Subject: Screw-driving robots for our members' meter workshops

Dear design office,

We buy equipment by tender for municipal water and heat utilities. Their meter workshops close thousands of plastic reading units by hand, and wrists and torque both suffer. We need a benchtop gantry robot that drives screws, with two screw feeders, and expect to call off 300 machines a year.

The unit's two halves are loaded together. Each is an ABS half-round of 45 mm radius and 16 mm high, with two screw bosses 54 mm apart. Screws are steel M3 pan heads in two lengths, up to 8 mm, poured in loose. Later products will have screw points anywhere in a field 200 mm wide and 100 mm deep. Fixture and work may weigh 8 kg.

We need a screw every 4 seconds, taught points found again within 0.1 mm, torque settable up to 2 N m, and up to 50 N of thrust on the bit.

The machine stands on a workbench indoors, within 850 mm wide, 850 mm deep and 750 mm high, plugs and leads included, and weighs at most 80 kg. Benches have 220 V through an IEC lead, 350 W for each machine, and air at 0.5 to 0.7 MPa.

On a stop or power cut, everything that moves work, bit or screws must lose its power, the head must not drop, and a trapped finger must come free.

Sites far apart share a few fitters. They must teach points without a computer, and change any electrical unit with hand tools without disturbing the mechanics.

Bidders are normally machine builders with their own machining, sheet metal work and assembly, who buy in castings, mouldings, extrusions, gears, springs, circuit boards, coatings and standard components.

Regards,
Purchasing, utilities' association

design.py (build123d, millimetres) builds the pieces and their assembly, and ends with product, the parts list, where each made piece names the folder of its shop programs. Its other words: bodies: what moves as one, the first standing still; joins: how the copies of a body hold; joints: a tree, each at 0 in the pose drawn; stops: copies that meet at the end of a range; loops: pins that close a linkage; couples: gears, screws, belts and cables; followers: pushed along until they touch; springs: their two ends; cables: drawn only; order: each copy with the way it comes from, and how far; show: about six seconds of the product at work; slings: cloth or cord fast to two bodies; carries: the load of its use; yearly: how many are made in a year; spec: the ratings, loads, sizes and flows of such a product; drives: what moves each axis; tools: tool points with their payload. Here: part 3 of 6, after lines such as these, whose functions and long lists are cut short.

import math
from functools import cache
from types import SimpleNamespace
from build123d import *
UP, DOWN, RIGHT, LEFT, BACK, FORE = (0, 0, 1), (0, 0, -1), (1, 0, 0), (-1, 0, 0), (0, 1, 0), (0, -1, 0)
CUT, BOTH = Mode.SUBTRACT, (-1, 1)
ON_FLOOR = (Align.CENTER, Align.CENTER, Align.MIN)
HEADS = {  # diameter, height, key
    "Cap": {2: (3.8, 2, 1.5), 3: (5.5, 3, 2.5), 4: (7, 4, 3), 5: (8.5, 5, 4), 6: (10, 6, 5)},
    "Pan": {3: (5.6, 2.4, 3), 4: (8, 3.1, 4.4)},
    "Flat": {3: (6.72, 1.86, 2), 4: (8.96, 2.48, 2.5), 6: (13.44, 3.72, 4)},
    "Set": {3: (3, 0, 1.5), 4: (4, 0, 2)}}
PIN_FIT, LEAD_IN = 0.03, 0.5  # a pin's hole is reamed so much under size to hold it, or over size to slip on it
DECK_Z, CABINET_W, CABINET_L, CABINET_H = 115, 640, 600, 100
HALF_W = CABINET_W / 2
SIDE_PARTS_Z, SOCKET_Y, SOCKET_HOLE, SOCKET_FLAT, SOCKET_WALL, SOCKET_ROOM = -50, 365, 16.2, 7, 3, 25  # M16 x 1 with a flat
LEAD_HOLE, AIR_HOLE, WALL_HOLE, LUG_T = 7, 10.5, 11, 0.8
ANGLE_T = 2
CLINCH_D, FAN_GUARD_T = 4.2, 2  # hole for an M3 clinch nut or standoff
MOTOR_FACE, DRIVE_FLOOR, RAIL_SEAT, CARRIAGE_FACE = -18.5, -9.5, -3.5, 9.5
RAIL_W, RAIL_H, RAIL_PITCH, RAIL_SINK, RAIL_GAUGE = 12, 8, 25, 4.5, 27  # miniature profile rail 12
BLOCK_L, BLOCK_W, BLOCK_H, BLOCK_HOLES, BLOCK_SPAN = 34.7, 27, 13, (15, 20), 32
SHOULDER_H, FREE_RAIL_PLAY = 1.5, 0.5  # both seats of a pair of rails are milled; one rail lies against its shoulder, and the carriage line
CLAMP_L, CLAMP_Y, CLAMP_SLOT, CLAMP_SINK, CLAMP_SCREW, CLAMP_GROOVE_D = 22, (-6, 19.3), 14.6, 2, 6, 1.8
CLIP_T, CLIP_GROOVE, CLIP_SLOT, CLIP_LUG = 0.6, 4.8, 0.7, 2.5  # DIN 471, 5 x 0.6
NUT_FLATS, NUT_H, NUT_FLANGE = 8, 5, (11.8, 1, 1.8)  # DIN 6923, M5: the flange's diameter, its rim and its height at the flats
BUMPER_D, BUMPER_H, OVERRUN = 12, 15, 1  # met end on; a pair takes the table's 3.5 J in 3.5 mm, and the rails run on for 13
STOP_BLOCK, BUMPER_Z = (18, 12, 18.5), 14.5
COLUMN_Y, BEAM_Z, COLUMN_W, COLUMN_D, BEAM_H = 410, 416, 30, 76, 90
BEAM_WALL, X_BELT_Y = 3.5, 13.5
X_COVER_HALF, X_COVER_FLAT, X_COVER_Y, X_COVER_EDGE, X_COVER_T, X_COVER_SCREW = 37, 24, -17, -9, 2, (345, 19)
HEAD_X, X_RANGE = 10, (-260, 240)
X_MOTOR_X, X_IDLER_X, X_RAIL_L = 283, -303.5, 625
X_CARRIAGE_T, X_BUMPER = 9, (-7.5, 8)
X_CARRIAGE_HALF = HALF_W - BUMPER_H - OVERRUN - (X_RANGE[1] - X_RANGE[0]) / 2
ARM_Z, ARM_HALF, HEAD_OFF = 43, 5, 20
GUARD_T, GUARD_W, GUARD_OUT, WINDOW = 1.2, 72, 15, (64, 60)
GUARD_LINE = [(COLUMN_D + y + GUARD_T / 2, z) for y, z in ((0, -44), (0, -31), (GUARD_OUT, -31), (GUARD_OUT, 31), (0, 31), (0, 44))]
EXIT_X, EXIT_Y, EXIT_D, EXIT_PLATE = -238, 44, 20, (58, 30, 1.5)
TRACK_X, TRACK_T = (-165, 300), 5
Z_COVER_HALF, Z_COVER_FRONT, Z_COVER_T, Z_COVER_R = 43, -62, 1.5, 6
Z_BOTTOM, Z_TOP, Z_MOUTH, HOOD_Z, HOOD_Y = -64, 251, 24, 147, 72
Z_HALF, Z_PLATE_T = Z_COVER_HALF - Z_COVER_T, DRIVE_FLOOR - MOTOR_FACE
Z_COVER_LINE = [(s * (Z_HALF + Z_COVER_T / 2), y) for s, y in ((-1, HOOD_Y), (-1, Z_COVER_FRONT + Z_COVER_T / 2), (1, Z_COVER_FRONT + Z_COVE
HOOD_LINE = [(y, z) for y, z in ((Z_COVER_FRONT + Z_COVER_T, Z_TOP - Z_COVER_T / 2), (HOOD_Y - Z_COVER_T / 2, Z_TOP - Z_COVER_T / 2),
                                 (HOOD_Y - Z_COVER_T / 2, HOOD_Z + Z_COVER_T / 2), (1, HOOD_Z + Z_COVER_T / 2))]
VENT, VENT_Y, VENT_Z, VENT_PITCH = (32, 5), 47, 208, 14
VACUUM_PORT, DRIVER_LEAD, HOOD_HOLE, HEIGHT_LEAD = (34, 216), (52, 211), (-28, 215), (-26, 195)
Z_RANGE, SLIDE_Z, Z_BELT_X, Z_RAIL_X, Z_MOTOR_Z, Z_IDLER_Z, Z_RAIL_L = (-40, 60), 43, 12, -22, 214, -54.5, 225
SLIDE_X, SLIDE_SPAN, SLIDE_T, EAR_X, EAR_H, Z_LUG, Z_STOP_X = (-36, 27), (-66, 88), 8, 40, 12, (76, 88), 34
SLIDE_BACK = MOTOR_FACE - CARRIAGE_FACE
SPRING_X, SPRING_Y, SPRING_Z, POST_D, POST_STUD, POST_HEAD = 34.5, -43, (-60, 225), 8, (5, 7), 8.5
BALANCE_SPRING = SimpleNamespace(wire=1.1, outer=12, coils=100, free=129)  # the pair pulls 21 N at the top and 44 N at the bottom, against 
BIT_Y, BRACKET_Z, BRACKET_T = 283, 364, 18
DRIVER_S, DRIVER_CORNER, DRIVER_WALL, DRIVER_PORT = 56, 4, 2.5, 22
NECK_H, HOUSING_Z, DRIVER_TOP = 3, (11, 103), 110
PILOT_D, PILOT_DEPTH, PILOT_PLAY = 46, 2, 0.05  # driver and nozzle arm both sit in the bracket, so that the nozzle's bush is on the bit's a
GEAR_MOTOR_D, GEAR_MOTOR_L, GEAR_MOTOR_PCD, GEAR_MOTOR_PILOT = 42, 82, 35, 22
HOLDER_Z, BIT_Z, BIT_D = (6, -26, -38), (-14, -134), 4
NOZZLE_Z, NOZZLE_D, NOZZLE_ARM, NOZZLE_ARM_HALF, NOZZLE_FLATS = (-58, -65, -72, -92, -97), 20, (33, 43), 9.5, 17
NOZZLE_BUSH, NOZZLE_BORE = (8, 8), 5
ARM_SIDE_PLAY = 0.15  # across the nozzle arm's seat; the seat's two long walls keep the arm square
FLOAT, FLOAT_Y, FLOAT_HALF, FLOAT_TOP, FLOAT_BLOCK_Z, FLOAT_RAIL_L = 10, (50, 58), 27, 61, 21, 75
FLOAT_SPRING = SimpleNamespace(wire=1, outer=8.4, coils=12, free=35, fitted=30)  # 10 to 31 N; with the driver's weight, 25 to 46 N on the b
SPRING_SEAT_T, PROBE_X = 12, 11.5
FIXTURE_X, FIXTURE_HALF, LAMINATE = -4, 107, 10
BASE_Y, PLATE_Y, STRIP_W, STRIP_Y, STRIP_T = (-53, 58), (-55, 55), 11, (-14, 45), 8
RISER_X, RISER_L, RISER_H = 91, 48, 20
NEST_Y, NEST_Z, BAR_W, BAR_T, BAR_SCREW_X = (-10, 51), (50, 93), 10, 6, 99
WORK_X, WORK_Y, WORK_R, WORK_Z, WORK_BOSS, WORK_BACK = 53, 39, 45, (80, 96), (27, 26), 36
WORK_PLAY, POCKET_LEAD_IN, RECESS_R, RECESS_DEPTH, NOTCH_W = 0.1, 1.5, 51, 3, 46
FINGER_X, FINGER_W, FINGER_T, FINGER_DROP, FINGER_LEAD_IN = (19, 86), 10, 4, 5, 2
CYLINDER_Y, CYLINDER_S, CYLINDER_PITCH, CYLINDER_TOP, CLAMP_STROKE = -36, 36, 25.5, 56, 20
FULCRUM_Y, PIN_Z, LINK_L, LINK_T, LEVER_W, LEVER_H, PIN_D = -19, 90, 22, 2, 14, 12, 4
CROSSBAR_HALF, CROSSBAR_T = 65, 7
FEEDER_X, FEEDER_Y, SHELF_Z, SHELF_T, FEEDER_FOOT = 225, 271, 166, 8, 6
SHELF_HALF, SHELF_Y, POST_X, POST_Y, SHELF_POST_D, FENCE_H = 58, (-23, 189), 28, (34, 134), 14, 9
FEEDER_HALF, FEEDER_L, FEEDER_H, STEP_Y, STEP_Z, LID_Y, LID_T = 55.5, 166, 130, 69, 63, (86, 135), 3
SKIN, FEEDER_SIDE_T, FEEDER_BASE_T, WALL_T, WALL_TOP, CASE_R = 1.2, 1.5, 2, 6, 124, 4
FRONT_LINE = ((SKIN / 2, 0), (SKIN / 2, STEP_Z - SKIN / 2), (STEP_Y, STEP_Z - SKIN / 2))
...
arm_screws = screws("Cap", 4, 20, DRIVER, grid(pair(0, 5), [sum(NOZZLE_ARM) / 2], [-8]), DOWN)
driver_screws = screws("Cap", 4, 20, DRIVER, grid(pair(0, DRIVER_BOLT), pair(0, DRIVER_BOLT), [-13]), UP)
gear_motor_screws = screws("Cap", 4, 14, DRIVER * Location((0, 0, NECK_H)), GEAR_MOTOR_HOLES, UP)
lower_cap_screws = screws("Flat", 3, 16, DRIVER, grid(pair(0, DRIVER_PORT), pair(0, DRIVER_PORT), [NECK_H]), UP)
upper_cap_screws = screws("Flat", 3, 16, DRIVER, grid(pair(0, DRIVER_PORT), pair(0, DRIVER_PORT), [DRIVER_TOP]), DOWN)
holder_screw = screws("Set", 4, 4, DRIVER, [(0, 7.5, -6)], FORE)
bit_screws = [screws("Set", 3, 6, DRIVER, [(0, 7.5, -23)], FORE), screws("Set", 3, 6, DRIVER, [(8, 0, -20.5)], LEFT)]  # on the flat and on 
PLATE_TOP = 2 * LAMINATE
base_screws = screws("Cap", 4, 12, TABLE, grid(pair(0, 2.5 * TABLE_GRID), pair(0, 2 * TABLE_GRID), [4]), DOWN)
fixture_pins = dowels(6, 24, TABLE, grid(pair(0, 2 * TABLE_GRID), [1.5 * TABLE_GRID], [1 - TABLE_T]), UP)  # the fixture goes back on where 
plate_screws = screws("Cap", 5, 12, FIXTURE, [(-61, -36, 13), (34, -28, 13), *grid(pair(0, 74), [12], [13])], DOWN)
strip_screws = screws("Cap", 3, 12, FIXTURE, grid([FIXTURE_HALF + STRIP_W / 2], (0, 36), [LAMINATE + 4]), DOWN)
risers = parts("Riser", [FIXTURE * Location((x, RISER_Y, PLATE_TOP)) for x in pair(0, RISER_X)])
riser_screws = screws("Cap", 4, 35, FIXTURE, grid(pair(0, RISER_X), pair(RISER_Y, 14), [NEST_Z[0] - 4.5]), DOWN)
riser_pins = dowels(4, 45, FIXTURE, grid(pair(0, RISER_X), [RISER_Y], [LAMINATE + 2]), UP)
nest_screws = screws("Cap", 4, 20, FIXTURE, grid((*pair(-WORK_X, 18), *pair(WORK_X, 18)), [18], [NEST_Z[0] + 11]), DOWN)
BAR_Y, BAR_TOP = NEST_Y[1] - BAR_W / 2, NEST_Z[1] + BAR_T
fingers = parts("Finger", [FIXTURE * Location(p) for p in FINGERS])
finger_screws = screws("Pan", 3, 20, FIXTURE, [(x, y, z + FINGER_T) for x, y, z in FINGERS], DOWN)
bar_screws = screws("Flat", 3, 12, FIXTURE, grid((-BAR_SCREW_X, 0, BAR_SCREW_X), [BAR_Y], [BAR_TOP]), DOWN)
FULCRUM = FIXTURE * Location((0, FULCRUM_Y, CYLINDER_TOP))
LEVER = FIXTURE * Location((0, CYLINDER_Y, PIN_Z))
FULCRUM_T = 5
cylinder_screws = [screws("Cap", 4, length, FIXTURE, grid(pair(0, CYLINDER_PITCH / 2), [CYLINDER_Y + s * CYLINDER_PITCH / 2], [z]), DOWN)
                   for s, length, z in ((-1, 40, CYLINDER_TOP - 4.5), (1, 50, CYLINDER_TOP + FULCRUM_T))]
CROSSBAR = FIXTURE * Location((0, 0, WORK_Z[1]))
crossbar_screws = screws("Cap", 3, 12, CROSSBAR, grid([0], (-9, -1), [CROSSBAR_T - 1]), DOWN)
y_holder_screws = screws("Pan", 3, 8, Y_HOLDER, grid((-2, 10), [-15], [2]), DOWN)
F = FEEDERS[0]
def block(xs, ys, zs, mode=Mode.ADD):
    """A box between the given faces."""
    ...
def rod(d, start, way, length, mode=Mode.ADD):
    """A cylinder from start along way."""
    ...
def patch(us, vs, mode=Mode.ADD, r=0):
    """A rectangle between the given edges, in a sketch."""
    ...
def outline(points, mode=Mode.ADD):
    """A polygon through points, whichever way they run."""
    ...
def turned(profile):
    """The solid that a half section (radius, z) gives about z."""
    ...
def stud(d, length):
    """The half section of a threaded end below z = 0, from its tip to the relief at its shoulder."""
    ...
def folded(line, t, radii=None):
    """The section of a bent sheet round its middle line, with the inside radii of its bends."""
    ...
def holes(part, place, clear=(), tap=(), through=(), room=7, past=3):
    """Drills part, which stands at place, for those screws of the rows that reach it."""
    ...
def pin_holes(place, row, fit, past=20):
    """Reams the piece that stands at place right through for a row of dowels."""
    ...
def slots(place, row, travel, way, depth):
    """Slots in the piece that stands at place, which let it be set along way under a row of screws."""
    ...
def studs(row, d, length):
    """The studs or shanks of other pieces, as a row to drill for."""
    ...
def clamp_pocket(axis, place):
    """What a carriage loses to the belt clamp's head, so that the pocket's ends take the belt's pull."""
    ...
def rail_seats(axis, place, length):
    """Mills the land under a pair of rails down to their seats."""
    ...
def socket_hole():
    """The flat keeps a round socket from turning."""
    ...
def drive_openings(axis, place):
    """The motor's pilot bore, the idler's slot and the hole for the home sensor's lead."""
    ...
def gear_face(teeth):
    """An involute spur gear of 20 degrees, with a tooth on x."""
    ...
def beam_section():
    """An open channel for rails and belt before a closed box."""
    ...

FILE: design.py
@cache
def make_beam():
    with BuildPart() as beam:
        extrude(Plane.YZ * beam_section(), HALF_W, both=True)
        rail_seats(X, BRIDGE, CABINET_W)
        drive_openings(X, BRIDGE)
        for x in pair(HEAD_X, CLAMP_SCREW):  # for the key of the belt clamp's set screws
            rod(5.5, (x, X_BELT_Y - 1, -BEAM_H / 2), UP, BEAM_WALL, CUT)
        with BuildSketch(Plane.XZ.offset(-COLUMN_D)):
            patch(pair(X_MOTOR_X, WINDOW[0] / 2), pair(0, WINDOW[1] / 2), r=3.5)
            with Locations((X_IDLER_X, 0)):  # for the spanner that tensions the belt
                Circle(10)
        extrude(amount=BEAM_WALL, mode=CUT)
        rod(EXIT_D, (EXIT_X, EXIT_Y, BEAM_H / 2), DOWN, BEAM_WALL, CUT)
        holes(beam, BRIDGE, tap=[X.rail_screws, X.sensor_screws, *beam_screws, guard_screws, track_screws, x_foot_screws],
              through=[exit_screws])
        holes(beam, BRIDGE, through=[X.motor_screws], past=11)
    return beam.part


@cache
def x_cover_section():
    """Flat in the middle, curving back to both edges."""
    with BuildSketch() as section:
        with BuildLine():
            flat = Line((X_COVER_Y + X_COVER_T / 2, -X_COVER_FLAT), (X_COVER_Y + X_COVER_T / 2, X_COVER_FLAT))
            TangentArc(flat @ 1, (X_COVER_EDGE, X_COVER_HALF - 1), tangent=(0, 1))
            TangentArc(flat @ 0, (X_COVER_EDGE, 1 - X_COVER_HALF), tangent=(0, -1))
        trace(line_width=X_COVER_T)
    return section.sketch


@cache
def make_x_cover():
    with BuildPart() as cover:
        extrude(Plane.YZ * x_cover_section(), HALF_W + COLUMN_W, both=True)
        holes(cover, BRIDGE, clear=[x_cover_screws])
    return cover.part


@cache
def make_cover_block():
    with BuildPart() as spacer:
        block((0, COLUMN_W), (X_COVER_Y + X_COVER_T, 0), pair(0, X_COVER_FLAT))
        holes(spacer, cover_blocks.at, clear=[cover_block_screws, x_cover_screws], tap=[studs(X.bumpers, 4, 8)])
    return spacer.part


@cache
def make_x_carriage():
    """A plate behind the cover, with an arm over and an arm under it."""
    face = X_BELT_Y - CARRIAGE_FACE
    with BuildPart() as carriage:
        block(pair(0, X_CARRIAGE_HALF), (face - X_CARRIAGE_T, face), pair(0, 40.5))
        for s in BOTH:  # pads that meet the bumpers
            block((s * (X_CARRIAGE_HALF - 5), s * X_CARRIAGE_HALF), (X_BUMPER[0] - BUMPER_D / 2, face), pair(0, X_BUMPER[1] + BUMPER_D / 2))
        for z in pair(0, ARM_Z):
            block(pair(0, Z_HALF), (-HEAD_OFF, -1), pair(z, ARM_HALF))
        holes(carriage, CARRIAGE, clear=[X.block_screws, X.clamp_screws], tap=[head_screws], room=25)
        add(clamp_pocket(X, CARRIAGE), mode=CUT)
        pin_holes(CARRIAGE, head_pins, -PIN_FIT)
    return carriage.part


@cache
def make_motor_guard():
    with BuildPart() as guard:
        extrude(Plane.YZ * folded(GUARD_LINE, GUARD_T), GUARD_W / 2, both=True)
        holes(guard, GUARD, clear=[guard_screws])
    return guard.part


@cache
def make_cable_plate():
    with BuildPart() as plate:
        with BuildSketch():
            patch((16 - EXIT_PLATE[0], 16), pair(0, EXIT_PLATE[1] / 2), r=2)
            Circle(EXIT_D / 2, mode=CUT)
        extrude(amount=EXIT_PLATE[2])
        holes(plate, EXIT, clear=[exit_screws])
    return plate.part


@cache
def make_chain_track():
    with BuildPart() as track:
        block(TRACK_X, pair(0, 10), (0, TRACK_T))
        holes(track, TRACK, clear=[track_screws])
    return track.part


# ======== Head ========

@cache
def make_z_plate():
    seat, end, shoulder = MOTOR_FACE - RAIL_SEAT, SLIDE_Z + Z.middle + Z_RAIL_L / 2 + 2, Z_RAIL_X - RAIL_W / 2
    with BuildPart() as plate:
        block(pair(0, Z_HALF), (-Z_PLATE_T, 0), (Z_BOTTOM, Z_TOP - Z_COVER_T))
        block(pair(Z_RAIL_X, 7.5), (seat, 0), (Z_BOTTOM, end))
        block((shoulder - 2, shoulder), (seat - SHOULDER_H, 0), (Z_BOTTOM, end))
        drive_openings(Z, HEAD)
        rod(14, (HEIGHT_LEAD[0], 0, HEIGHT_LEAD[1]), FORE, Z_PLATE_T, CUT)  # height sensor's lead, with its plug
        holes(plate, HEAD, clear=[head_screws, *Z.stop_screws], tap=[Z.rail_screws, *z_cover_screws, hood_side_screws, hood_screws],
              through=[Z.motor_screws, Z.sensor_screws, studs(upper_posts, *POST_STUD)], room=12, past=7)
        pin_holes(HEAD, head_pins, PIN_FIT)
    return plate.part


@cache
def make_z_slide():
    """Two ears at its foot take the springs; the lug at its top meets the bumpers."""
    with BuildPart() as slide:
        with BuildSketch(Plane.XZ.offset(-SLIDE_BACK)) as face:
            patch(SLIDE_X, SLIDE_SPAN)
            patch(pair(0, EAR_X), (SLIDE_SPAN[0], SLIDE_SPAN[0] + EAR_H))
            patch((0, EAR_X), Z_LUG)
            fillet([v for v in face.vertices() if abs(v.X) < EAR_X - 1 and v.Y < Z_LUG[1] - 1], 3.2)
        extrude(amount=SLIDE_T)
        block(pair(Z_STOP_X, BUMPER_D / 2), (SLIDE_BACK, -Z_PLATE_T - BUMPER_Z + BUMPER_D / 2), Z_LUG)
        add(clamp_pocket(Z, HEAD), mode=CUT)
        holes(slide, HEAD, clear=[Z.block_screws, Z.clamp_screws], through=[float_rail_screws, seat_screws, studs(lower_posts, *POST_STUD)], past=5)
    return slide.part


def post_section(length):
    """M5 stud; the spring's eye lies in the groove, length from the shoulder."""
    r, half = POST_D / 2, BALANCE_SPRING.outer / 2 + 0.1
    return [*stud(*POST_STUD), (r, 0), (r, length - half), (r - 1, length - half), (r - 1, length + half), (r, length + half), (r, length + POST_HEAD), (0, length + POST_HEAD)]


def spring_post(length):
    with BuildPart() as post:
        with BuildSketch(Plane.XZ):
            outline(post_section(length))
        revolve(axis=Axis.Z)
        block(pair(0, 1), pair(0, POST_D), (length + POST_HEAD - 1.1, length + POST_HEAD), CUT)  # screwdriver slot
    return post.part


@cache
def make_upper_post():
    return spring_post(UPPER_POST_L)


@cache
def make_lower_post():
    return spring_post(LOWER_POST_L)


def coil(spring, fitted):
    with BuildPart() as tube:
        Cylinder(spring.outer / 2, fitted, align=ON_FLOOR)
        Cylinder(spring.outer / 2 - spring.wire, fitted, align=ON_FLOOR, mode=CUT)
    return tube.part


@cache
def make_balance_spring():
    return coil(BALANCE_SPRING, BALANCE_L)


@cache
def make_float_spring():
    return coil(FLOAT_SPRING, FLOAT_SPRING.fitted)


@cache
def make_z_cover():
    """The left wall of the motor's room is a plate of its own, since the brake can't fold so deep a U"""
    with BuildPart() as cover:
        extrude(Plane.XY.offset(Z_BOTTOM) * folded(Z_COVER_LINE, Z_COVER_T, (Z_COVER_R, Z_COVER_R)), Z_TOP - Z_BOTTOM, dir=UP)
        with BuildSketch(Plane.YZ):
            patch((0, HOOD_Y + 10), (Z_BOTTOM - 10, HOOD_Z), r=5)
            with Locations((VENT_Y, VENT_Z)):
                with GridLocations(1, VENT_PITCH, 1, 4):
                    RectangleRounded(*VENT, 1.5)
        extrude(amount=Z_COVER_HALF, both=True, mode=CUT)
        block((-Z_COVER_HALF, 0), (-Z_PLATE_T - 1, HOOD_Y), (HOOD_Z - 6, Z_TOP), CUT)
        block(pair(0, Z_COVER_HALF), (Z_COVER_FRONT, Z_COVER_FRONT + Z_COVER_R + Z_COVER_T + 1), (Z_BOTTOM, Z_MOUTH), CUT)
        holes(cover, HEAD, clear=z_cover_screws)
    return cover.part


@cache
def make_hood_side():
    with BuildPart() as side:
        with BuildSketch(Plane.YZ.offset(-Z_COVER_HALF)):
            outline([(-Z_PLATE_T - 0.7, HOOD_Z - 5.7), (0, HOOD_Z - 5.7), (0, HOOD_Z), (HOOD_Y, HOOD_Z), (HOOD_Y, Z_TOP), (-Z_PLATE_T - 0.7, Z_TOP)])
            with Locations(VACUUM_PORT):
                Circle(5.1, mode=CUT)
            with Locations(DRIVER_LEAD):
                Circle(6, mode=CUT)
        extrude(amount=Z_COVER_T)
        holes(side, HEAD, clear=[hood_side_screws])
    return side.part

@cache
def make_hood():
    """Closes the top, back and underside of the motor's room."""
    with BuildPart() as hood:
        extrude(Plane.YZ * folded(HOOD_LINE, Z_COVER_T), Z_HALF - 0.1, both=True)
        fillet(hood.edges().filter_by(Axis.Z).group_by(Axis.Y)[0], Z_COVER_R + 0.5)
        rod(EXIT_D, (HOOD_HOLE[0], HOOD_Y, HOOD_HOLE[1]), FORE, Z_COVER_T, CUT)
        rod(LEAD_HOLE, (Z_BELT_X, 12, HOOD_Z), UP, Z_COVER_T, CUT)  # home sensor's lead
        holes(hood, HEAD, clear=[hood_screws], through=[studs(hood_nuts, CLINCH_D, Z_COVER_T)], past=1)
    return hood.part


@cache
def make_float_plate():
    with BuildPart() as plate:
        block(pair(0, FLOAT_HALF), FLOAT_Y, (-BRACKET_T, FLOAT_TOP))
        chamfer(plate.edges().filter_by(Axis.Y), 1)
        holes(plate, DRIVER, clear=[float_screws, bracket_screws], tap=[studs(SimpleNamespace(places=[FLOAT_ROD]), 4, 8)])
    return plate.part


ROD_SHOULDER, ROD_TOP = FLOAT_SPRING.fitted - FLOAT, FLOAT_SPRING.fitted + SPRING_SEAT_T + 7
ROD_SECTION = [*stud(4, 8), (3, 0), (3, ROD_SHOULDER), (2, ROD_SHOULDER), (2, ROD_TOP - 0.5), (1.5, ROD_TOP), (0, ROD_TOP)]


@cache
def make_float_rod():
    """Guides the spring; its shoulder and its nut are the float's two stops."""
    with BuildPart() as guide:
        with BuildSketch(Plane.XZ):
            outline(ROD_SECTION)
        revolve(axis=Axis.Z)
        rod(2, (-5, 0, ROD_SHOULDER / 2), RIGHT, 10, CUT)  # for the pin that tightens it
    return guide.part


@cache
def make_spring_seat():
    with BuildPart() as seat:
        block((-20, 27), (-5, SEAT_BACK), (0, SPRING_SEAT_T))
        rod(4.3, (0, 0, 0), UP, SPRING_SEAT_T, CUT)
        rod(8, (PROBE_X, 2, 0), UP, SPRING_SEAT_T, CUT)  # M8 x 1
        holes(seat, SPRING_SEAT, clear=[seat_screws])
    return seat.part


@cache
def make_driver_bracket():
    with BuildPart() as bracket:
        block(pair(0, DRIVER_S / 2), (-DRIVER_S / 2, FLOAT_Y[0]), (-BRACKET_T, 0))
        chamfer(bracket.edges().filter_by(Axis.Z).group_by(Axis.Y)[0], DRIVER_CORNER)
        Hole(10)
        r = (PILOT_D + PILOT_PLAY) / 2
        add(turned([(0, -PILOT_DEPTH), (r, -PILOT_DEPTH), (r, -LEAD_IN), (r + LEAD_IN, 0), (0, 0)]), mode=CUT)
        with BuildSketch(Plane.XY.offset(-BRACKET_T)):  # the nozzle arm's seat, with reliefs for its corners
            xs, ys = pair(0, NOZZLE_ARM_HALF + ARM_SIDE_PLAY / 2), (NOZZLE_ARM[0] - PILOT_PLAY / 2, NOZZLE_ARM[1] + PILOT_PLAY / 2)
            patch(xs, ys)
            with Locations(*grid((xs[0] + 1, xs[1] - 1), (ys[0] + 1, ys[1] - 1), [0])):
                Circle(1.6)
        extrude(amount=PILOT_DEPTH, mode=CUT)
        holes(bracket, DRIVER, clear=[driver_screws, arm_screws], tap=[bracket_screws], room=10)
    return bracket.part


@cache
def make_nozzle_arm():
    _, top, low = NOZZLE_Z[:3]
    with BuildPart() as arm:
        with BuildSketch(Plane.YZ) as face:
            outline([(-10, low), (NOZZLE_ARM[1], low), (NOZZLE_ARM[1], PILOT_DEPTH - BRACKET_T), (NOZZLE_ARM[0], PILOT_DEPTH - BRACKET_T), (NOZZLE_ARM[0], top), (-10, top)])
            fillet([v for v in face.vertices() if (v.X, v.Y) in ((NOZZLE_ARM[0], top), (NOZZLE_ARM[1], low))], 5.5)
            chamfer(face.vertices().group_by(Axis.Y)[-1], LEAD_IN)
        extrude(amount=NOZZLE_ARM_HALF, both=True)
        rod(10 + PIN_FIT, (0, 0, low), UP, top - low, CUT)
        holes(arm, DRIVER, tap=[arm_screws])
    return arm.part


@cache
def make_nozzle():
    """Carries the bush that steadies the bit; M10 x 1 stem, and two flats for a spanner."""
    stem, _, shoulder, cone, tip = NOZZLE_Z
    r, bore, seat, floor = NOZZLE_D / 2, NOZZLE_BORE / 2, NOZZLE_BUSH[0] / 2, tip + NOZZLE_BUSH[1]
    with BuildPart() as nozzle:
        with BuildSketch(Plane.XZ):
            outline([(bore, stem), (4.3, stem), (5, stem - 0.7), (5, shoulder), (r, shoulder), (r, shoulder - 8), (r - 0.5, shoulder - 8.5), (r - 0.5, cone), (6, tip),
                     (seat + 0.3, tip), (seat, tip + 0.3), (seat, floor), (bore, floor)])
        revolve(axis=Axis.Z)
        for s in BOTH:
            block((s * NOZZLE_FLATS / 2, s * NOZZLE_D), pair(0, r), (shoulder - 7, shoulder), CUT)
    return nozzle.part


def driver_outline():
    a, b = DRIVER_S / 2, DRIVER_S / 2 - DRIVER_CORNER
    return [(a, -b), (a, b), (b, a), (-b, a), (-a, b), (-a, -b), (-b, -a), (b, -a)]


@cache
def housing_section():
    a, b = DRIVER_S / 2 - DRIVER_WALL, 11
    with BuildSketch() as section:
        outline(driver_outline())
        outline([(a, -b), (a, b), (b, a), (-b, a), (-a, b), (-a, -b), (-b, -a), (b, -a)], CUT)
    return section.sketch


@cache
def make_driver_housing():
    with BuildPart() as housing:
        extrude(Plane.XY.offset(HOUSING_Z[0]) * housing_section(), HOUSING_Z[1] - HOUSING_Z[0])
        holes(housing, DRIVER, tap=[lower_cap_screws, upper_cap_screws])
    return housing.part


@cache
def make_driver_flange():
    with BuildPart() as flange:
        with BuildSketch(Plane.XY.offset(NECK_H)):
            outline(driver_outline())
        extrude(amount=HOUSING_Z[0] - NECK_H)
        rod(PILOT_D, (0, 0, NECK_H), DOWN, NECK_H + PILOT_DEPTH)
        chamfer(flange.edges().group_by(Axis.Z)[0], LEAD_IN)
        rod(GEAR_MOTOR_PILOT + PIN_FIT, (0, 0, -PILOT_DEPTH), UP, HOUSING_Z[0] + PILOT_DEPTH, CUT)
        holes(flange, DRIVER, clear=[gear_motor_screws, lower_cap_screws], through=[driver_screws], past=5)
    return flange.part


@cache
def make_driver_cap():
    with BuildPart() as cap:
        with BuildSketch(Plane.XY.offset(HOUSING_Z[1])):
            outline(driver_outline())
            add(socket_hole(), mode=CUT)
        extrude(amount=DRIVER_TOP - HOUSING_Z[1])
        rod(20, (0, 0, HOUSING_Z[1]), UP, DRIVER_TOP - HOUSING_Z[1] - SOCKET_WALL, CUT)  # the socket comes in from below, wired
        holes(cap, DRIVER, clear=[upper_cap_screws])
    return cap.part


@cache
def make_bit_holder():
    """The bit butts on the motor's shaft, which takes its thrust and sets its height."""
    top, step, nose = HOLDER_Z
    with BuildPart() as holder:
        with BuildSketch(Plane.XZ):
            outline([(0, top), (7.5, top), (8, top - 0.5), (8, step + 0.5), (7.5, step), (5, step), (5, nose + 0.5), (4.5, nose), (0, nose)])
        revolve(axis=Axis.Z)
        rod(8, (0, 0, top), DOWN, top - BIT_Z[0] + 0.5, CUT)
        rod(7.8, (0, 0, top), DOWN, top - BIT_Z[0] + 1.5, CUT)  # run-out for the reamer
        rod(BIT_D, (0, 0, top), DOWN, top - nose, CUT)
        holes(holder, DRIVER, through=[holder_screw, *bit_screws], past=1)
    return holder.part


# ======== Fixture and clamp ========

def laminate(xs, ys, z, t=LAMINATE):
    with BuildPart() as plate:
        with BuildSketch(Plane.XY.offset(z)):
            patch(xs, ys, r=2)
        extrude(amount=t)
    return plate.part


@cache
def make_fixture_base():
    with BuildPart() as base:
        add(laminate((-FIXTURE_HALF, FIXTURE_HALF + STRIP_W + 2), BASE_Y, 0))
        with Locations(*grid([FIXTURE_HALF + 8], (-46, -37, 52), [LAMINATE])):
            Hole(2.1)
        holes(base, FIXTURE, clear=[base_screws], through=[plate_screws, strip_screws])
        pin_holes(FIXTURE, fixture_pins, PIN_FIT)
    return base.part


@cache
def make_fixture_plate():
    with BuildPart() as plate:
        add(laminate(pair(0, FIXTURE_HALF), PLATE_Y, LAMINATE))
        with Locations(*grid([FIXTURE_HALF - 8], (-46, -38), [PLATE_TOP])):
            Hole(2.1)
        holes(plate, FIXTURE, clear=[plate_screws], through=[riser_screws, *cylinder_screws, y_holder_screws], past=5)
        pin_holes(FIXTURE, fixture_pins, PIN_FIT)
        pin_holes(FIXTURE, riser_pins, -PIN_FIT)
    return plate.part


@cache
def make_stop_strip():
    with BuildPart() as strip:
        add(laminate((FIXTURE_HALF, FIXTURE_HALF + STRIP_W), STRIP_Y, LAMINATE, STRIP_T))
        holes(strip, FIXTURE, clear=[strip_screws])
    return strip.part


@cache
def make_riser():
    with BuildPart() as riser:
        Box(LAMINATE, RISER_L, RISER_H, align=ON_FLOOR)
        holes(riser, risers.at, clear=[riser_screws])
        pin_holes(risers.at, riser_pins, PIN_FIT)
    return riser.part


@cache
def make_nest_plate():
    with BuildPart() as plate:
        add(laminate(pair(0, FIXTURE_HALF), NEST_Y, NEST_Z[0] - LAMINATE))
        holes(plate, FIXTURE, clear=[riser_screws], through=[nest_screws])
        pin_holes(FIXTURE, riser_pins, PIN_FIT)
    return plate.part


@cache
def make_nest():
    """Each workpiece drops straight into a pocket of its own outline, and lifts straight out."""
    rim = NEST_Z[1] - RECESS_DEPTH
    with BuildPart() as nest:
        add(laminate(pair(0, FIXTURE_HALF), NEST_Y, NEST_Z[0], NEST_Z[1] - NEST_Z[0]))
        for r, back, floor in ((WORK_R + WORK_PLAY, WORK_BACK, WORK_Z[0]), (RECESS_R, NEST_Y[1] - BAR_W, rim)):
            with BuildSketch(Plane.XY.offset(floor)) as pockets:
                with Locations(*[(x, WORK_Y) for x in pair(0, WORK_X)]):
                    Circle(r)
                patch(pair(0, FIXTURE_HALF), (back, 100), CUT)
                fillet(pockets.vertices().group_by(Axis.Y)[-1], 3.2)
                if floor == rim:  # room for a fingertip
                    for x in pair(0, WORK_X):
                        patch(pair(x, NOTCH_W / 2), (NEST_Y[0] - 5, WORK_Y / 2))
            extrude(amount=20, mode=CUT)
        chamfer([e for face in nest.faces().filter_by(Plane.XY).filter_by_position(Axis.Z, rim - 0.1, rim + 0.1) for wire in face.inner_wires() for e in wire.edges()], POCKET_LEAD_IN)
        with BuildSketch(Plane.XY.offset(PIN_Z - LEVER_H / 2 - 2)):  # the lever's way
            patch(pair(0, 12.5), (-20, 8), r=3.2)
        extrude(amount=20, mode=CUT)
        holes(nest, FIXTURE, clear=[nest_screws], tap=[finger_screws, bar_screws], room=20)
        pin_holes(FIXTURE, riser_pins, PIN_FIT, past=WORK_Z[0] - NEST_Z[0])
    return nest.part


@cache
def make_back_bar():
    with BuildPart() as bar:
        add(laminate(pair(0, FIXTURE_HALF), pair(BAR_Y, BAR_W / 2), NEST_Z[1], BAR_T))
        holes(bar, FIXTURE, clear=[finger_screws, bar_screws])
    return bar.part


@cache
def make_finger():
    """Its nose leads the workpiece's straight edge down into the pocket, and doesn't reach over it."""
    back, nose = BAR_W / 2, WORK_BACK + WORK_PLAY - BAR_Y
    with BuildPart() as finger:
        with BuildSketch(Plane.YZ):
            outline([(back, 0), (back, FINGER_T), (nose + FINGER_LEAD_IN, FINGER_T), (nose, FINGER_T - FINGER_LEAD_IN), (nose, -FINGER_DROP), (-back, -FINGER_DROP), (-back, 0)])
        extrude(amount=FINGER_W / 2, both=True)
        holes(finger, fingers.at, clear=[finger_screws])
    return finger.part


@cache
def make_fulcrum():
    pin = PIN_Z - LINK_L - CYLINDER_TOP
    with BuildPart() as fulcrum:
        block(pair(0, CYLINDER_S / 2), (-9, 4.5), (0, FULCRUM_T))
        block(pair(0, LEVER_W / 2), (-4.5, 4.5), (0, pin + 4.5))
        rod(PIN_D + PIN_FIT, (-LEVER_W / 2, 0, pin), RIGHT, LEVER_W, CUT)
        holes(fulcrum, FULCRUM, clear=cylinder_screws[1:])
    return fulcrum.part


@cache
def make_link():
    with BuildPart() as link:
        with BuildSketch(Plane.YZ):
            with Locations((0, -LINK_L / 2)):
                SlotCenterToCenter(LINK_L, 9, rotation=90)
            with Locations((0, 0), (0, -LINK_L)):
                Circle((PIN_D - PIN_FIT) / 2, mode=CUT)
        extrude(amount=LINK_T)
    return link.part


@cache
def make_lever():
    with BuildPart() as lever:
        block(pair(0, LEVER_W / 2), (-5, 4 - CYLINDER_Y), pair(0, LEVER_H / 2))
        with BuildSketch():  # fork for the rod's eye
            patch(pair(0, 3.1), (-10, 11.5), r=2.6)
        extrude(amount=LEVER_H / 2, both=True, mode=CUT)
        rod(PIN_D - PIN_FIT, (-LEVER_W / 2, 0, 0), RIGHT, LEVER_W, CUT)
        rod(PIN_D + PIN_FIT, (-LEVER_W / 2, FULCRUM_Y - CYLINDER_Y, 0), RIGHT, LEVER_W, CUT)
        holes(lever, LEVER, through=[crossbar_screws], past=7)
    return lever.part


@cache
def make_crossbar():
    half = [(LEVER_W / 2, -13.5), (LEVER_W / 2, -9), (CROSSBAR_HALF, -9), (CROSSBAR_HALF, 9), (41, 9), (38, 3)]
    with BuildPart() as bar:
        with BuildSketch() as face:
            outline(half + [(-x, y) for x, y in half[::-1]])
            fillet([v for v in face.vertices() if v.Y > -10], 3.2)
        extrude(amount=CROSSBAR_T)
        holes(bar, CROSSBAR, clear=[crossbar_screws])
    return bar.part


# ======== Feeder stands ========

@cache
def make_shelf():
    with BuildPart() as shelf:
        block(pair(0, SHELF_HALF), SHELF_Y, (-SHELF_T, 0))
        chamfer(shelf.edges().filter_by(Axis.Z), 5)
        holes(shelf, F.shelf.at, clear=[F.shelf_screws], through=[F.fence_screws])
    return shelf.part


@cache
def make_shelf_post():
    with BuildPart() as post:
        Cylinder(SHELF_POST_D / 2, SHELF_Z - SHELF_T - DECK_Z, align=ON_FLOOR)
        chamfer(post.edges().filter_by(GeomType.CIRCLE), 0.5)
        holes(post, F.posts.places[2], tap=[F.post_screws[1], F.shelf_screws])
    return post.part


@cache
def make_fence():
    """Holds two corners of the feeder's case."""
    case = FEEDER_HALF + FEEDER_SIDE_T + 0.4  # room for the paint and the sheets' tolerance
    half = [(21, -19), (21, -7), (63, -7), (63, 10), (case, 10), (case, 0)]
    with BuildPart() as fence:
        with BuildSketch() as face:
            outline(half + [(-x, y) for x, y in half[::-1]])
            fillet([v for v in face.vertices() if v.Y < -1], 3.2)
            with Locations(*[(s * (case - 1), 1) for s in BOTH]):
                Circle(1.6, mode=CUT)
        extrude(amount=FENCE_H)
        chamfer(fence.edges().group_by(Axis.Z)[-1], LEAD_IN)
        block((-41, -29), (-10, 1), (FENCE_H - 4, FENCE_H), CUT)
        slots(F.fences.at, F.fence_screws, 3, BACK, FENCE_H)  # sets the waiting screw under the bit's path
    return fence.part


# ======== Feeder ========

@cache
def make_feeder_base():
    with BuildPart() as base:
        with BuildSketch():
            patch(pair(0, FEEDER_HALF), (SKIN, FEEDER_L - SKIN))
            patch((-15, 35), (90, 135), CUT, r=3)  # spilt screws fall out here
        extrude(amount=FEEDER_BASE_T)
        holes(base, F.at, clear=[F.wall_screws, F.block_screws, F.leaf_base_screws, F.angle_screws], through=[studs(F.foot_nuts, CLINCH_D, FEEDER_BASE_T)])
    return base.part


@cache
def make_feeder_front():
    with BuildPart() as front:
        extrude(Plane.YZ * folded(FRONT_LINE, SKIN), FEEDER_HALF, both=True)
        block(pair(0, 14.5), (0, 10), (37.5, STEP_Z), CUT)
        block(pair(0, 35.5), (0, 36), (57.5, STEP_Z), CUT)
        block(pair(0, 9), (30, STEP_Y), (57.5, STEP_Z), CUT)
        holes(front, F.at, clear=[F.front_screws])
    return front.part


@cache
def make_feeder_face():
    with BuildPart() as face:
        extrude(Plane.YZ * folded(FACE_LINE, SKIN, [CASE_R]), FEEDER_HALF, both=True)
        block(pair(0, 9), (STEP_Y, FRONT_WALL_Y), (0, 76), CUT)
        block(pair(COUNTER[0], COUNTER_CUT[0] / 2), (STEP_Y, FRONT_WALL_Y), pair(COUNTER[1], COUNTER_CUT[1] / 2), CUT)
        holes(face, F.at, clear=[F.face_screws, F.arm_screw])
        rod(4.2, (8, 80, FEEDER_H), DOWN, SKIN, CUT)
    return face.part


@cache
def make_feeder_back():
    with BuildPart() as back:
        extrude(Plane.YZ * folded(BACK_LINE, SKIN, [CASE_R]), FEEDER_HALF, both=True)
        with Locations(F.at.inverse() * F.switch.at):
            Box(19, 13, 3 * SKIN, mode=CUT)
        rod(LEAD_HOLE, (FEEDER_LEAD[0], FEEDER_L, FEEDER_LEAD[1]), FORE, SKIN, CUT)
        holes(back, F.at, clear=[F.back_screws])
    return back.part


@cache
def make_feeder_side():
    with BuildPart() as side:
        with BuildSketch(Plane.YZ) as face:
            outline([(0, 0), (FEEDER_L, 0), (FEEDER_L, FEEDER_H), (STEP_Y, FEEDER_H), (STEP_Y, STEP_Z), (0, STEP_Z)])
            fillet([v for v in face.vertices() if v.Y == FEEDER_H], 5)
            fillet([v for v in face.vertices() if v.Y == STEP_Z], 2)
            patch(pair(sum(LID_Y) / 2, 16.2), (FEEDER_H - LID_T, FEEDER_H), CUT)
            with Locations(*grid(*SIDE_VENT_GROUPS, [0])):
                with GridLocations(*SIDE_VENT_PITCH, 3, 3):
                    RectangleRounded(SIDE_VENT, SIDE_VENT, 1, mode=CUT)
            with Locations(GATE_HOLE):
                Circle(2.25, mode=CUT)
            with Locations(SIDE_SLOT):
                SlotOverall(10, 3.5, rotation=90, mode=CUT)
        extrude(amount=FEEDER_SIDE_T)
        holes(side, F.sides.places[1], clear=[F.side_screws[1], F.hopper_screws[1]])
    return side.part


@cache
def make_feeder_lid():
    middle = sum(LID_Y) / 2
    with BuildPart() as lid:
        with BuildSketch(Plane.XY.offset(FEEDER_H)):
            patch(pair(0, FEEDER_HALF - 0.3), (LID_Y[0] + 0.3, LID_Y[1] - 0.3))
            patch(pair(0, FEEDER_HALF + FEEDER_SIDE_T), pair(middle, 16))
            with Locations((33, middle)):
                Circle(7.5, mode=CUT)
        extrude(amount=-LID_T)
    return lid.part


@cache
def make_front_block():
    with BuildPart() as bar:
        block(pair(0, FEEDER_HALF), (SKIN, SKIN + 8), (FEEDER_BASE_T, 48))
        with BuildSketch(Plane.XZ):  # seat of the escapement's leg
            patch(pair(0, 17.5), (34.5, 60), r=3.2)
        extrude(amount=-5.2, mode=CUT)
        holes(bar, F.at, tap=[F.block_screws, *F.side_screws], through=[F.front_screws, F.escapement_screws])
    return bar.part


@cache
def make_front_wall():
    with BuildPart() as wall:
        with BuildSketch(Plane.XZ.offset(-FRONT_WALL_Y)):
            patch(pair(0, FEEDER_HALF), (FEEDER_BASE_T, WALL_TOP))
            patch(pair(0, 9), (TRACK_LOW - 3, 76), CUT, r=3.2)
            patch(CHANNEL_X, (CHANNEL_LOW, COUNTER[1]), CUT, r=3.2)
            with Locations((0, BRUSH_Z)):
                Circle(BUSH_D / 2, mode=CUT)
            patch(pair(COUNTER[0], COUNTER_CUT[0] / 2 + 1), pair(COUNTER[1], COUNTER_CUT[1] / 2 + 1), CUT, r=3.2)
            with Locations((-PINION_OFF, DRUM_Z - PINION_OFF)):
                Circle(SMALL_MOTOR_D / 2 + 1, mode=CUT)
            patch((-FEEDER_HALF, -PINION_OFF), pair(DRUM_Z - PINION_OFF, SMALL_MOTOR_D / 2 + 1), CUT)
            with Locations(FEEDER_LEAD):
                Circle(WALL_HOLE / 2, mode=CUT)
        extrude(amount=-WALL_T)
        holes(wall, F.at, tap=[F.wall_screws, *F.side_screws], through=[F.arm_screw, F.ramp_screws, F.face_screws])
    return wall.part


@cache
def make_rear_wall():
    with BuildPart() as wall:
        block(pair(0, FEEDER_HALF), (REAR_WALL_Y, REAR_WALL_Y + WALL_T), (FEEDER_BASE_T, WALL_TOP))
        rod(LEAD_HOLE + 2, (FEEDER_LEAD[0], REAR_WALL_Y, FEEDER_LEAD[1]), BACK, WALL_T, CUT)
        rod(BUSH_D, (0, REAR_WALL_Y, BRUSH_Z), BACK, WALL_T, CUT)
        holes(wall, F.at, tap=[F.wall_screws, *F.side_screws], through=[F.back_screws, studs(F.axle, 5, WALL_T)])
    return wall.part


@cache
def make_hopper():
    with BuildPart() as hopper:
        extrude(Plane.XZ.offset(-HOPPER_Y[0]) * folded(HOPPER_LINE, HOPPER_T), HOPPER_Y[1] - HOPPER_Y[0], dir=BACK)
        holes(hopper, F.at, through=[studs(nuts, CLINCH_D, HOPPER_T) for nuts in F.hopper_nuts])
    return hopper.part


def trough_half(z):
    """Half the hopper's clear width at a height, less a little play."""
    return min(HOPPER_FLAT + z - HOPPER_FLOOR, HOPPER_HALF) - 0.4


@cache
def make_hopper_front():
    """Shuts the hopper round the track, and slopes its floor down into the drum's mouth."""
    under = lambda s: RAMP_Z + s * RAMP_WAY[1] - HOPPER_T / 2 * RAMP_WAY[0]
    gate, bend = TRACK_HALF + GATE_PLAY, 1.5
    with BuildPart() as plate:
        extrude(Plane.YZ * folded(RAMP_LINE, HOPPER_T), trough_half(under(bend)), both=True)
        with BuildSketch(Plane.XZ.offset(-HOPPER_Y[0])):
            outline([(s * trough_half(z), z) for s in BOTH for z in (RAMP_Z + bend, HOPPER_KNEE, WALL_TOP)[::s]])
        extrude(amount=-HOPPER_T)
        with BuildSketch(Plane((0, *RAMP_LINE[1]), RIGHT, (0, -RAMP_WAY[1], RAMP_WAY[0]))):
            for s in BOTH:
                outline([(s * trough_half(under(bend)), bend), (s * trough_half(under(RAMP_L)), RAMP_L), (s * FEEDER_HALF, RAMP_L), (s * FEEDER_HALF, bend)])
            patch(pair(0, gate), (0, (TRACK_LOW - GATE_PLAY - RAMP_Z - HOPPER_T / 2 * RAMP_WAY[0]) / RAMP_WAY[1]))
        extrude(amount=HOPPER_T / 2 + 0.1, both=True, mode=CUT)
        block(pair(0, gate), (HOPPER_Y[0], HOPPER_Y[0] + 3), (RAMP_Z - 3, TRACK_TOP + GATE_H), CUT)
        block(pair(0, BUSH_FLANGE[0] / 2 + 0.5), (HOPPER_Y[0], HOPPER_Y[0] + 3), (BRUSH_Z - BUSH_FLANGE[0] / 2 - 0.5, WALL_TOP), CUT)
        holes(plate, F.at, clear=[F.ramp_screws], room=1)
    return plate.part


@cache
def make_hopper_back():
    """Masks the drum but for its round mouth; its shield leads what is poured in past the gears."""
    (y0, z0), (y1, z1) = SHIELD_LINE[1:]
    slope = math.atan2(z1 - z0, y1 - y0)
    with BuildPart() as plate:
        extrude(Plane.YZ * folded(SHIELD_LINE, HOPPER_T), FEEDER_HALF, both=True)
        with BuildSketch(Plane.XZ.offset(-HOPPER_Y[1])):
            low = HOPPER_KNEE - 3 * HOPPER_T
            outline([(-FEEDER_HALF, 0), (FEEDER_HALF, 0), (FEEDER_HALF, low), (0, low - FEEDER_HALF), (-FEEDER_HALF, low)])
            with Locations((0, DRUM_Z)):
                Circle(DRUM_R, mode=CUT)
                Circle(MOUTH_R)
            patch(pair(0, DRUM_R), (0, DRUM_Z - DRUM_R + 0.5))
        extrude(amount=-HOPPER_T, mode=CUT)
        with BuildSketch(Plane((0, y0 + (BRUSH_Z - z0) / math.tan(slope), BRUSH_Z), RIGHT, (0, -math.sin(slope), math.cos(slope)))):
            SlotOverall(16, BRUSH_SHAFT_D + 1, rotation=90)
        extrude(amount=HOPPER_T, both=True, mode=CUT)
    return plate.part


@cache
def make_catch_plate():
    """One on each side of the track: together they lead what the scoops drop into the groove."""
    with BuildPart() as plate:
        extrude(Plane.XZ.offset(-CATCH_Y[0]) * folded(CATCH_LINE, SKIN), CATCH_Y[1] - CATCH_Y[0], dir=BACK)
        holes(plate, F.at, clear=F.catch_screws[:1], room=1)
    return plate.part


def brush_shaft_section():
    """The front shoulder and the rocker, each against a bush, hold it endways."""
    r, journal, shoulder = BRUSH_SHAFT_D / 2, JOURNAL_D / 2 - 0.02, HOPPER_Y[0] + BUSH_FLANGE[1] + 0.1
    front, rear = FRONT_WALL_Y + 1, REAR_WALL_Y + WALL_T - 1
    return [(0, front), (journal - LEAD_IN, front), (journal, front + LEAD_IN), (journal, shoulder), (r, shoulder), (r, ROCKER_Y[0]),
            (journal, ROCKER_Y[0]), (journal, rear - LEAD_IN), (journal - LEAD_IN, rear), (0, rear)]


@cache
def make_brush_shaft():
    with BuildPart() as shaft:
        with BuildSketch(Plane.XZ):
            outline(brush_shaft_section())
        revolve(axis=Axis.Z)
        block((-BRUSH_SHAFT_D, -BRUSH_FLAT), pair(0, BRUSH_SHAFT_D), (BRUSH_Y[0] - 1, BRUSH_Y[1] + 1), CUT)
        block((-BRUSH_SHAFT_D, 0.5 - JOURNAL_D / 2), pair(0, BRUSH_SHAFT_D), pair(sum(ROCKER_Y) / 2, 2), CUT)
        holes(shaft, F.brush.at, through=[F.brush_screws])
    return shaft.part


@cache
def make_brush_rocker():
    """Its weight keeps its nose on the drum's cam, so a screw that sticks can only stop the brush's way back."""
    nose = ROCKER_L * math.sin(math.radians(ROCKER_MID)), -ROCKER_L * math.cos(math.radians(ROCKER_MID))
    with BuildPart() as rocker:
        with BuildSketch(Plane.XY.offset(ROCKER_Y[0])) as face:
            for (x, y), r in ((nose, NOSE_R), (WEIGHT, WEIGHT_R)):
                SlotCenterPoint((x / 2, y / 2), (x, y), 2 * r)
            fillet([v for v in face.vertices() if WEIGHT_R + 1 < math.hypot(v.X, v.Y) < ROCKER_L - 2], 1.6)
            Circle(JOURNAL_D / 2, mode=CUT)
        extrude(amount=ROCKER_Y[1] - ROCKER_Y[0])
        holes(rocker, F.rocker.at, through=[F.rocker_screw], past=1)
    return rocker.part


@cache
def make_escapement():
    """Carries the index disc, its motor and the light barrier."""
    deck, end = TRACK_TOP - DISC_T, DISC_Y + DISC_D / 2 + 0.2
    with BuildPart() as body:
        block(pair(0, 14), (0, 5.2), (38, deck))
        block(pair(0, 14), (0, end), (DISC_MOTOR_Z, deck))
        block(pair(0, 35), (0, end), (58, deck))
        block(pair(0, 18), (0, end - 3), (deck, TRACK_TOP))
        rod(DISC_D + 0.4, (0, DISC_Y, deck), UP, DISC_T, CUT)
        rod(DISC_MOTOR_PILOT[0] + 0.05, (0, DISC_Y, DISC_MOTOR_Z), UP, 20, CUT)
        rod(2 * NOTCH_R + 4, (0, DISC_Y, SHANK_Z), UP, 20, CUT)  # the shanks' way round
        block(pair(0, 1.8), (DISC_Y, end), (SHANK_Z, deck), CUT)  # and in from the track
        with BuildSketch(Plane.XZ):  # for the key of the disc's set screw
            patch(pair(0, 4.5), (52.5, 60.5), r=2.6)
        extrude(amount=-DISC_Y, mode=CUT)
        for x in pair(0, 24):  # the sensors' leads
            rod(3.2, (x, 13, deck), DOWN, 4, CUT)
        holes(body, F.at, clear=[F.escapement_screws, F.disc_motor_screws], through=[F.eye_screws], room=12)
        holes(body, F.at * Location((0, 0, -11)), tap=[studs(F.escapement_screws, 3, 4)])  # a second pair of holes over the screws
    return body.part


@cache
def make_index_disc():
    """Four notches, each for one M3 screw. Its top lies a step under the track's; its screws' play lines a notch up with the groove."""
    half, rim = GROOVE_W / 2, math.sqrt(DISC_D ** 2 - GROOVE_W ** 2) / 2
    with BuildPart() as disc:
        rod(DISC_D, (0, 0, -DISC_STEP), DOWN, DISC_SHEET)
        rod(4, (0, 0, 0), DOWN, DISC_T, CUT)
        with BuildSketch():
            with PolarLocations(NOTCH_R + 3, 4):
                SlotCenterToCenter(6, GROOVE_W)
            with PolarLocations(rim - NOTCH_LEAD_IN, 4):
                outline([(0, -half), (2, -half - 2), (2, half + 2), (0, half)])
        extrude(amount=-DISC_T, mode=CUT)
        holes(disc, F.disc.at, clear=[F.hub_screws])
    return disc.part


DISC_HUB_Z = DISC_MOTOR_PILOT[1] + 1, TRACK_TOP - DISC_STEP - DISC_SHEET - DISC_MOTOR_Z

@cache
def make_disc_hub():
    with BuildPart() as hub:
        rod(DISC_HUB_D, (0, 0, DISC_HUB_Z[0]), UP, DISC_HUB_Z[1] - DISC_HUB_Z[0])
        rod(4, (0, 0, 0), UP, DISC_HUB_Z[1], CUT)
        holes(hub, F.hub.at, tap=[F.hub_screws], through=[F.disc_screw], past=1)
    return hub.part


@cache
def make_screw_track():
    with BuildPart() as track:
        block(pair(0, TRACK_HALF), (DISC_Y + DISC_D / 2 + 0.6, TRACK_END), (TRACK_LOW, TRACK_TOP))
        block(pair(0, 7), LUG_Y, (38, 51))
        block(pair(0, GROOVE_W / 2), (0, TRACK_END), (SHANK_Z, TRACK_TOP), CUT)
        holes(track, F.at, tap=[*F.leaf_screws, F.shaker_screws], through=F.catch_screws)
    return track.part


@cache
def make_leaf_base():
    with BuildPart() as base:
        block(pair(0, 10), LEAF_Y, (FEEDER_BASE_T, 13))
        holes(base, F.at, tap=F.leaf_screws, through=[F.leaf_base_screws], past=6)
    return base.part


@cache
def make_leaf_spring():
    """A flexure, free of stress at rest: the pair tunes the track above its motor's speed, and lets it swing 0.1 either way."""
    with BuildPart() as leaf:
        extrude(Plane.YZ * folded(LEAF_LINE, LEAF_T, [LEAF_R] * 2), 6, both=True)
        holes(leaf, F.leaves.at, clear=F.leaf_screws[:1])
    return leaf.part


@cache
def make_drum():
    """A cup with a ring gear and the brush's cam. Its hooked scoops carry screws to the top and tip them between the catch plates;
    they begin a head's width behind the mouth, so that they shear nothing against the hopper."""
    tip = SCOOP_KNEE_R - SCOOP_LIP * math.cos(math.radians(SCOOP_RAKE)), -SCOOP_LIP * math.sin(math.radians(SCOOP_RAKE))
    with BuildSketch() as scoop:
        add(folded(((DRUM_R, 0), (SCOOP_KNEE_R, 0), tip), SCOOP_T, [3.2]))
        with Locations(tip):
            Circle(SCOOP_T / 2)
    with BuildPart() as drum:
        with BuildSketch():
            outline(gear_face(DRUM_TEETH))
        extrude(amount=GEAR_W)
        Cylinder(DRUM_R, DRUM_L, align=ON_FLOOR)
        with BuildSketch(Plane.XY.offset(DRUM_L)):
            RectangleRounded(CAM_S, CAM_S, CAM_R)
        extrude(amount=CAM_T)
        Cylinder(10, DRUM_HUB, align=ON_FLOOR)
        with BuildSketch() as room:
            Circle(DRUM_BORE_R)
            with PolarLocations(0, SCOOPS):
                add(scoop.sketch, mode=CUT)
            fillet([v for v in room.vertices() if math.hypot(v.X, v.Y) > DRUM_BORE_R - 0.1], 3.2)
        extrude(amount=DRUM_L - 4, mode=CUT)
        rod(2 * DRUM_BORE_R, (0, 0, 0), UP, SCOOP_BACK, CUT)
        rod(8, (0, 0, 0), UP, DRUM_HUB, CUT)
    return drum.part


@cache
def make_drum_axle():
    length = DRUM_HUB - DRUM_L + 4.2
    with BuildPart() as axle:
        with BuildSketch(Plane.XZ):
            outline([*stud(5, 5.8), (3.96, 0), (3.96, length), (6.5, length), (6.5, length + 3.5), (6, length + 4), (0, length + 4)])
        revolve(axis=Axis.Z)
        block(pair(0, 1), pair(0, 7), (length + 2.2, length + 4), CUT)
    return axle.part


@cache
def make_pinion():
    with BuildPart() as pinion:
        with BuildSketch():
            outline(gear_face(PINION_TEETH))
        extrude(amount=GEAR_W)
        Cylinder(6, 11, align=ON_FLOOR)
        rod(4, (0, 0, 0), UP, 11, CUT)
        holes(pinion, F.pinion.at, through=[F.pinion_screw], past=1)
    return pinion.part


@cache
def make_motor_angle():
    with BuildPart() as angle:
        extrude(Plane.YZ.offset(-PINION_OFF) * folded(MOTOR_ANGLE_LINE, ANGLE_T), 14, both=True)
        rod(7.3, (-PINION_OFF, DRUM_MOTOR_Y, DRUM_Z - PINION_OFF), BACK, ANGLE_T, CUT)
        holes(angle, F.at, clear=[F.drum_motor_screws], through=[studs(F.angle_nuts, CLINCH_D, ANGLE_T)])
    return angle.part


@cache
def make_hold_down_arm():
    with BuildPart() as arm:
        extrude(Plane.XY.offset(74) * folded(HOLD_ARM_LINE, HOLD_T), 10, dir=UP)
        holes(arm, F.at, clear=[F.arm_screw], room=1)
        slots(F.at, F.hold_screws, 1.6, UP, HOLD_T)  # sets the gap over the heads
    return arm.part


@cache
def make_hold_down():
    with BuildPart() as blade:
        extrude(Plane.XZ.offset(-36) * folded(HOLD_DOWN_LINE, HOLD_T), 28, dir=BACK)
        holes(blade, F.at, through=[studs(F.hold_nuts, CLINCH_D, HOLD_T)], past=1)
    return blade.part


# ======== Bought pieces ========

@cache
def make_screw(kind, d, length):
    head, height, key = HEADS[kind][d]
    r, shank = head / 2, [(0, -length), (d / 2 - 0.35, -length), (d / 2, 0.35 - length)]
    profile = {"Cap": [(d / 2, 0), (r, 0), (r, height - 0.3), (r - 0.3, height), (0, height)],
               "Pan": [(d / 2, 0), (r, 0), (r, 0.45 * height), (0.6 * r, height), (0, height)],
               "Flat": [(d / 2, -height), (r, 0), (0, 0)], "Set": [(d / 2, 0), (0, 0)]}[kind]
    with BuildPart() as screw:
        add(turned(shank + profile))
        with BuildSketch(Plane.XY.offset(height if kind in ("Cap", "Pan") else 0)):
            if kind == "Pan":
                Rectangle(key, key / 4)
                Rectangle(key / 4, key)
            else:
                RegularPolygon(key / 2, 6, major_radius=False)
        extrude(amount=-0.45 * d, mode=CUT)
    return screw.part


@cache
def make_nut(d, flats, height):
    with BuildPart() as nut:
        with BuildSketch():
            RegularPolygon(flats / 2, 6, major_radius=False)
            Circle(d / 2, mode=CUT)
        extrude(amount=height)
    return nut.part


@cache
def make_flange_nut():
    """Its flange bridges the idler's slot."""
    d, rim, top = NUT_FLANGE
    with BuildPart() as nut:
        add(make_nut(5, NUT_FLATS, NUT_H))
        add(turned([(2.5, 0), (d / 2, 0), (d / 2, rim), (NUT_FLATS / 2 - 0.1, top), (2.5, top)]))
    return nut.part


@cache
def make_ring(inner, outer, height):
    with BuildPart() as ring:
        Cylinder(outer / 2, height, align=ON_FLOOR)
        if inner:
            Cylinder(inner / 2, height, align=ON_FLOOR, mode=CUT)
    return ring.part


@cache
def make_clip():
    inner = CLIP_GROOVE / 2
    with BuildPart() as clip:
        with BuildSketch():
            with Locations((0, 0.2)):
                Circle(inner + 0.9)
            patch(pair(0, 2.1), (-inner - CLIP_LUG, -1.5))
            Circle(inner + CLIP_LUG, mode=Mode.INTERSECT)
            Circle(inner, mode=CUT)
            patch(pair(0, 0.4), (-inner - CLIP_LUG, 0), CUT)
            with Locations((-1.25, -3.7), (1.25, -3.7)):  # for the pliers
                Circle(0.5, mode=CUT)
        extrude(amount=CLIP_T)
    return clip.part


@cache
def make_slot_nut():
    with BuildPart() as nut:
        block(pair(0, 8), pair(0, 5.2), (-4, 0))
        Hole(3)
    return nut.part


def rail_section(play=0.0):
    w, waist = RAIL_W / 2 + play, RAIL_W / 2 - 1 + play
    half = [(w, 0), (w, 3.6), (waist, 4.6), (waist, 5.4), (w, 6.4), (w, RAIL_H + play)]
    return half + [(-y, z) for y, z in half[::-1]]


@cache
def make_rail(length):
    with BuildPart() as rail:
        with BuildSketch(Plane.YZ):
            outline(rail_section())
        extrude(amount=length / 2, both=True)
        with Locations((0, 0, RAIL_H)):
            with GridLocations(RAIL_PITCH, 1, length // RAIL_PITCH, 1):
                CounterBoreHole(1.75, 3, RAIL_SINK, RAIL_H)
    return rail.part


@cache
def make_rail_block():
    with BuildPart() as carriage:
        block(pair(0, 10.85), pair(0, BLOCK_W / 2), (3, BLOCK_H))
        block(pair(0, BLOCK_L / 2), pair(0, BLOCK_W / 2 - 0.4), (3, BLOCK_H - 0.5))
        with BuildSketch(Plane.YZ):
            outline(rail_section(0.1))
        extrude(amount=BLOCK_L / 2, both=True, mode=CUT)
        with Locations((0, 0, BLOCK_H)):
            with GridLocations(*BLOCK_HOLES, 2, 2):
                Hole(1.5, 3.5)
    return carriage.part
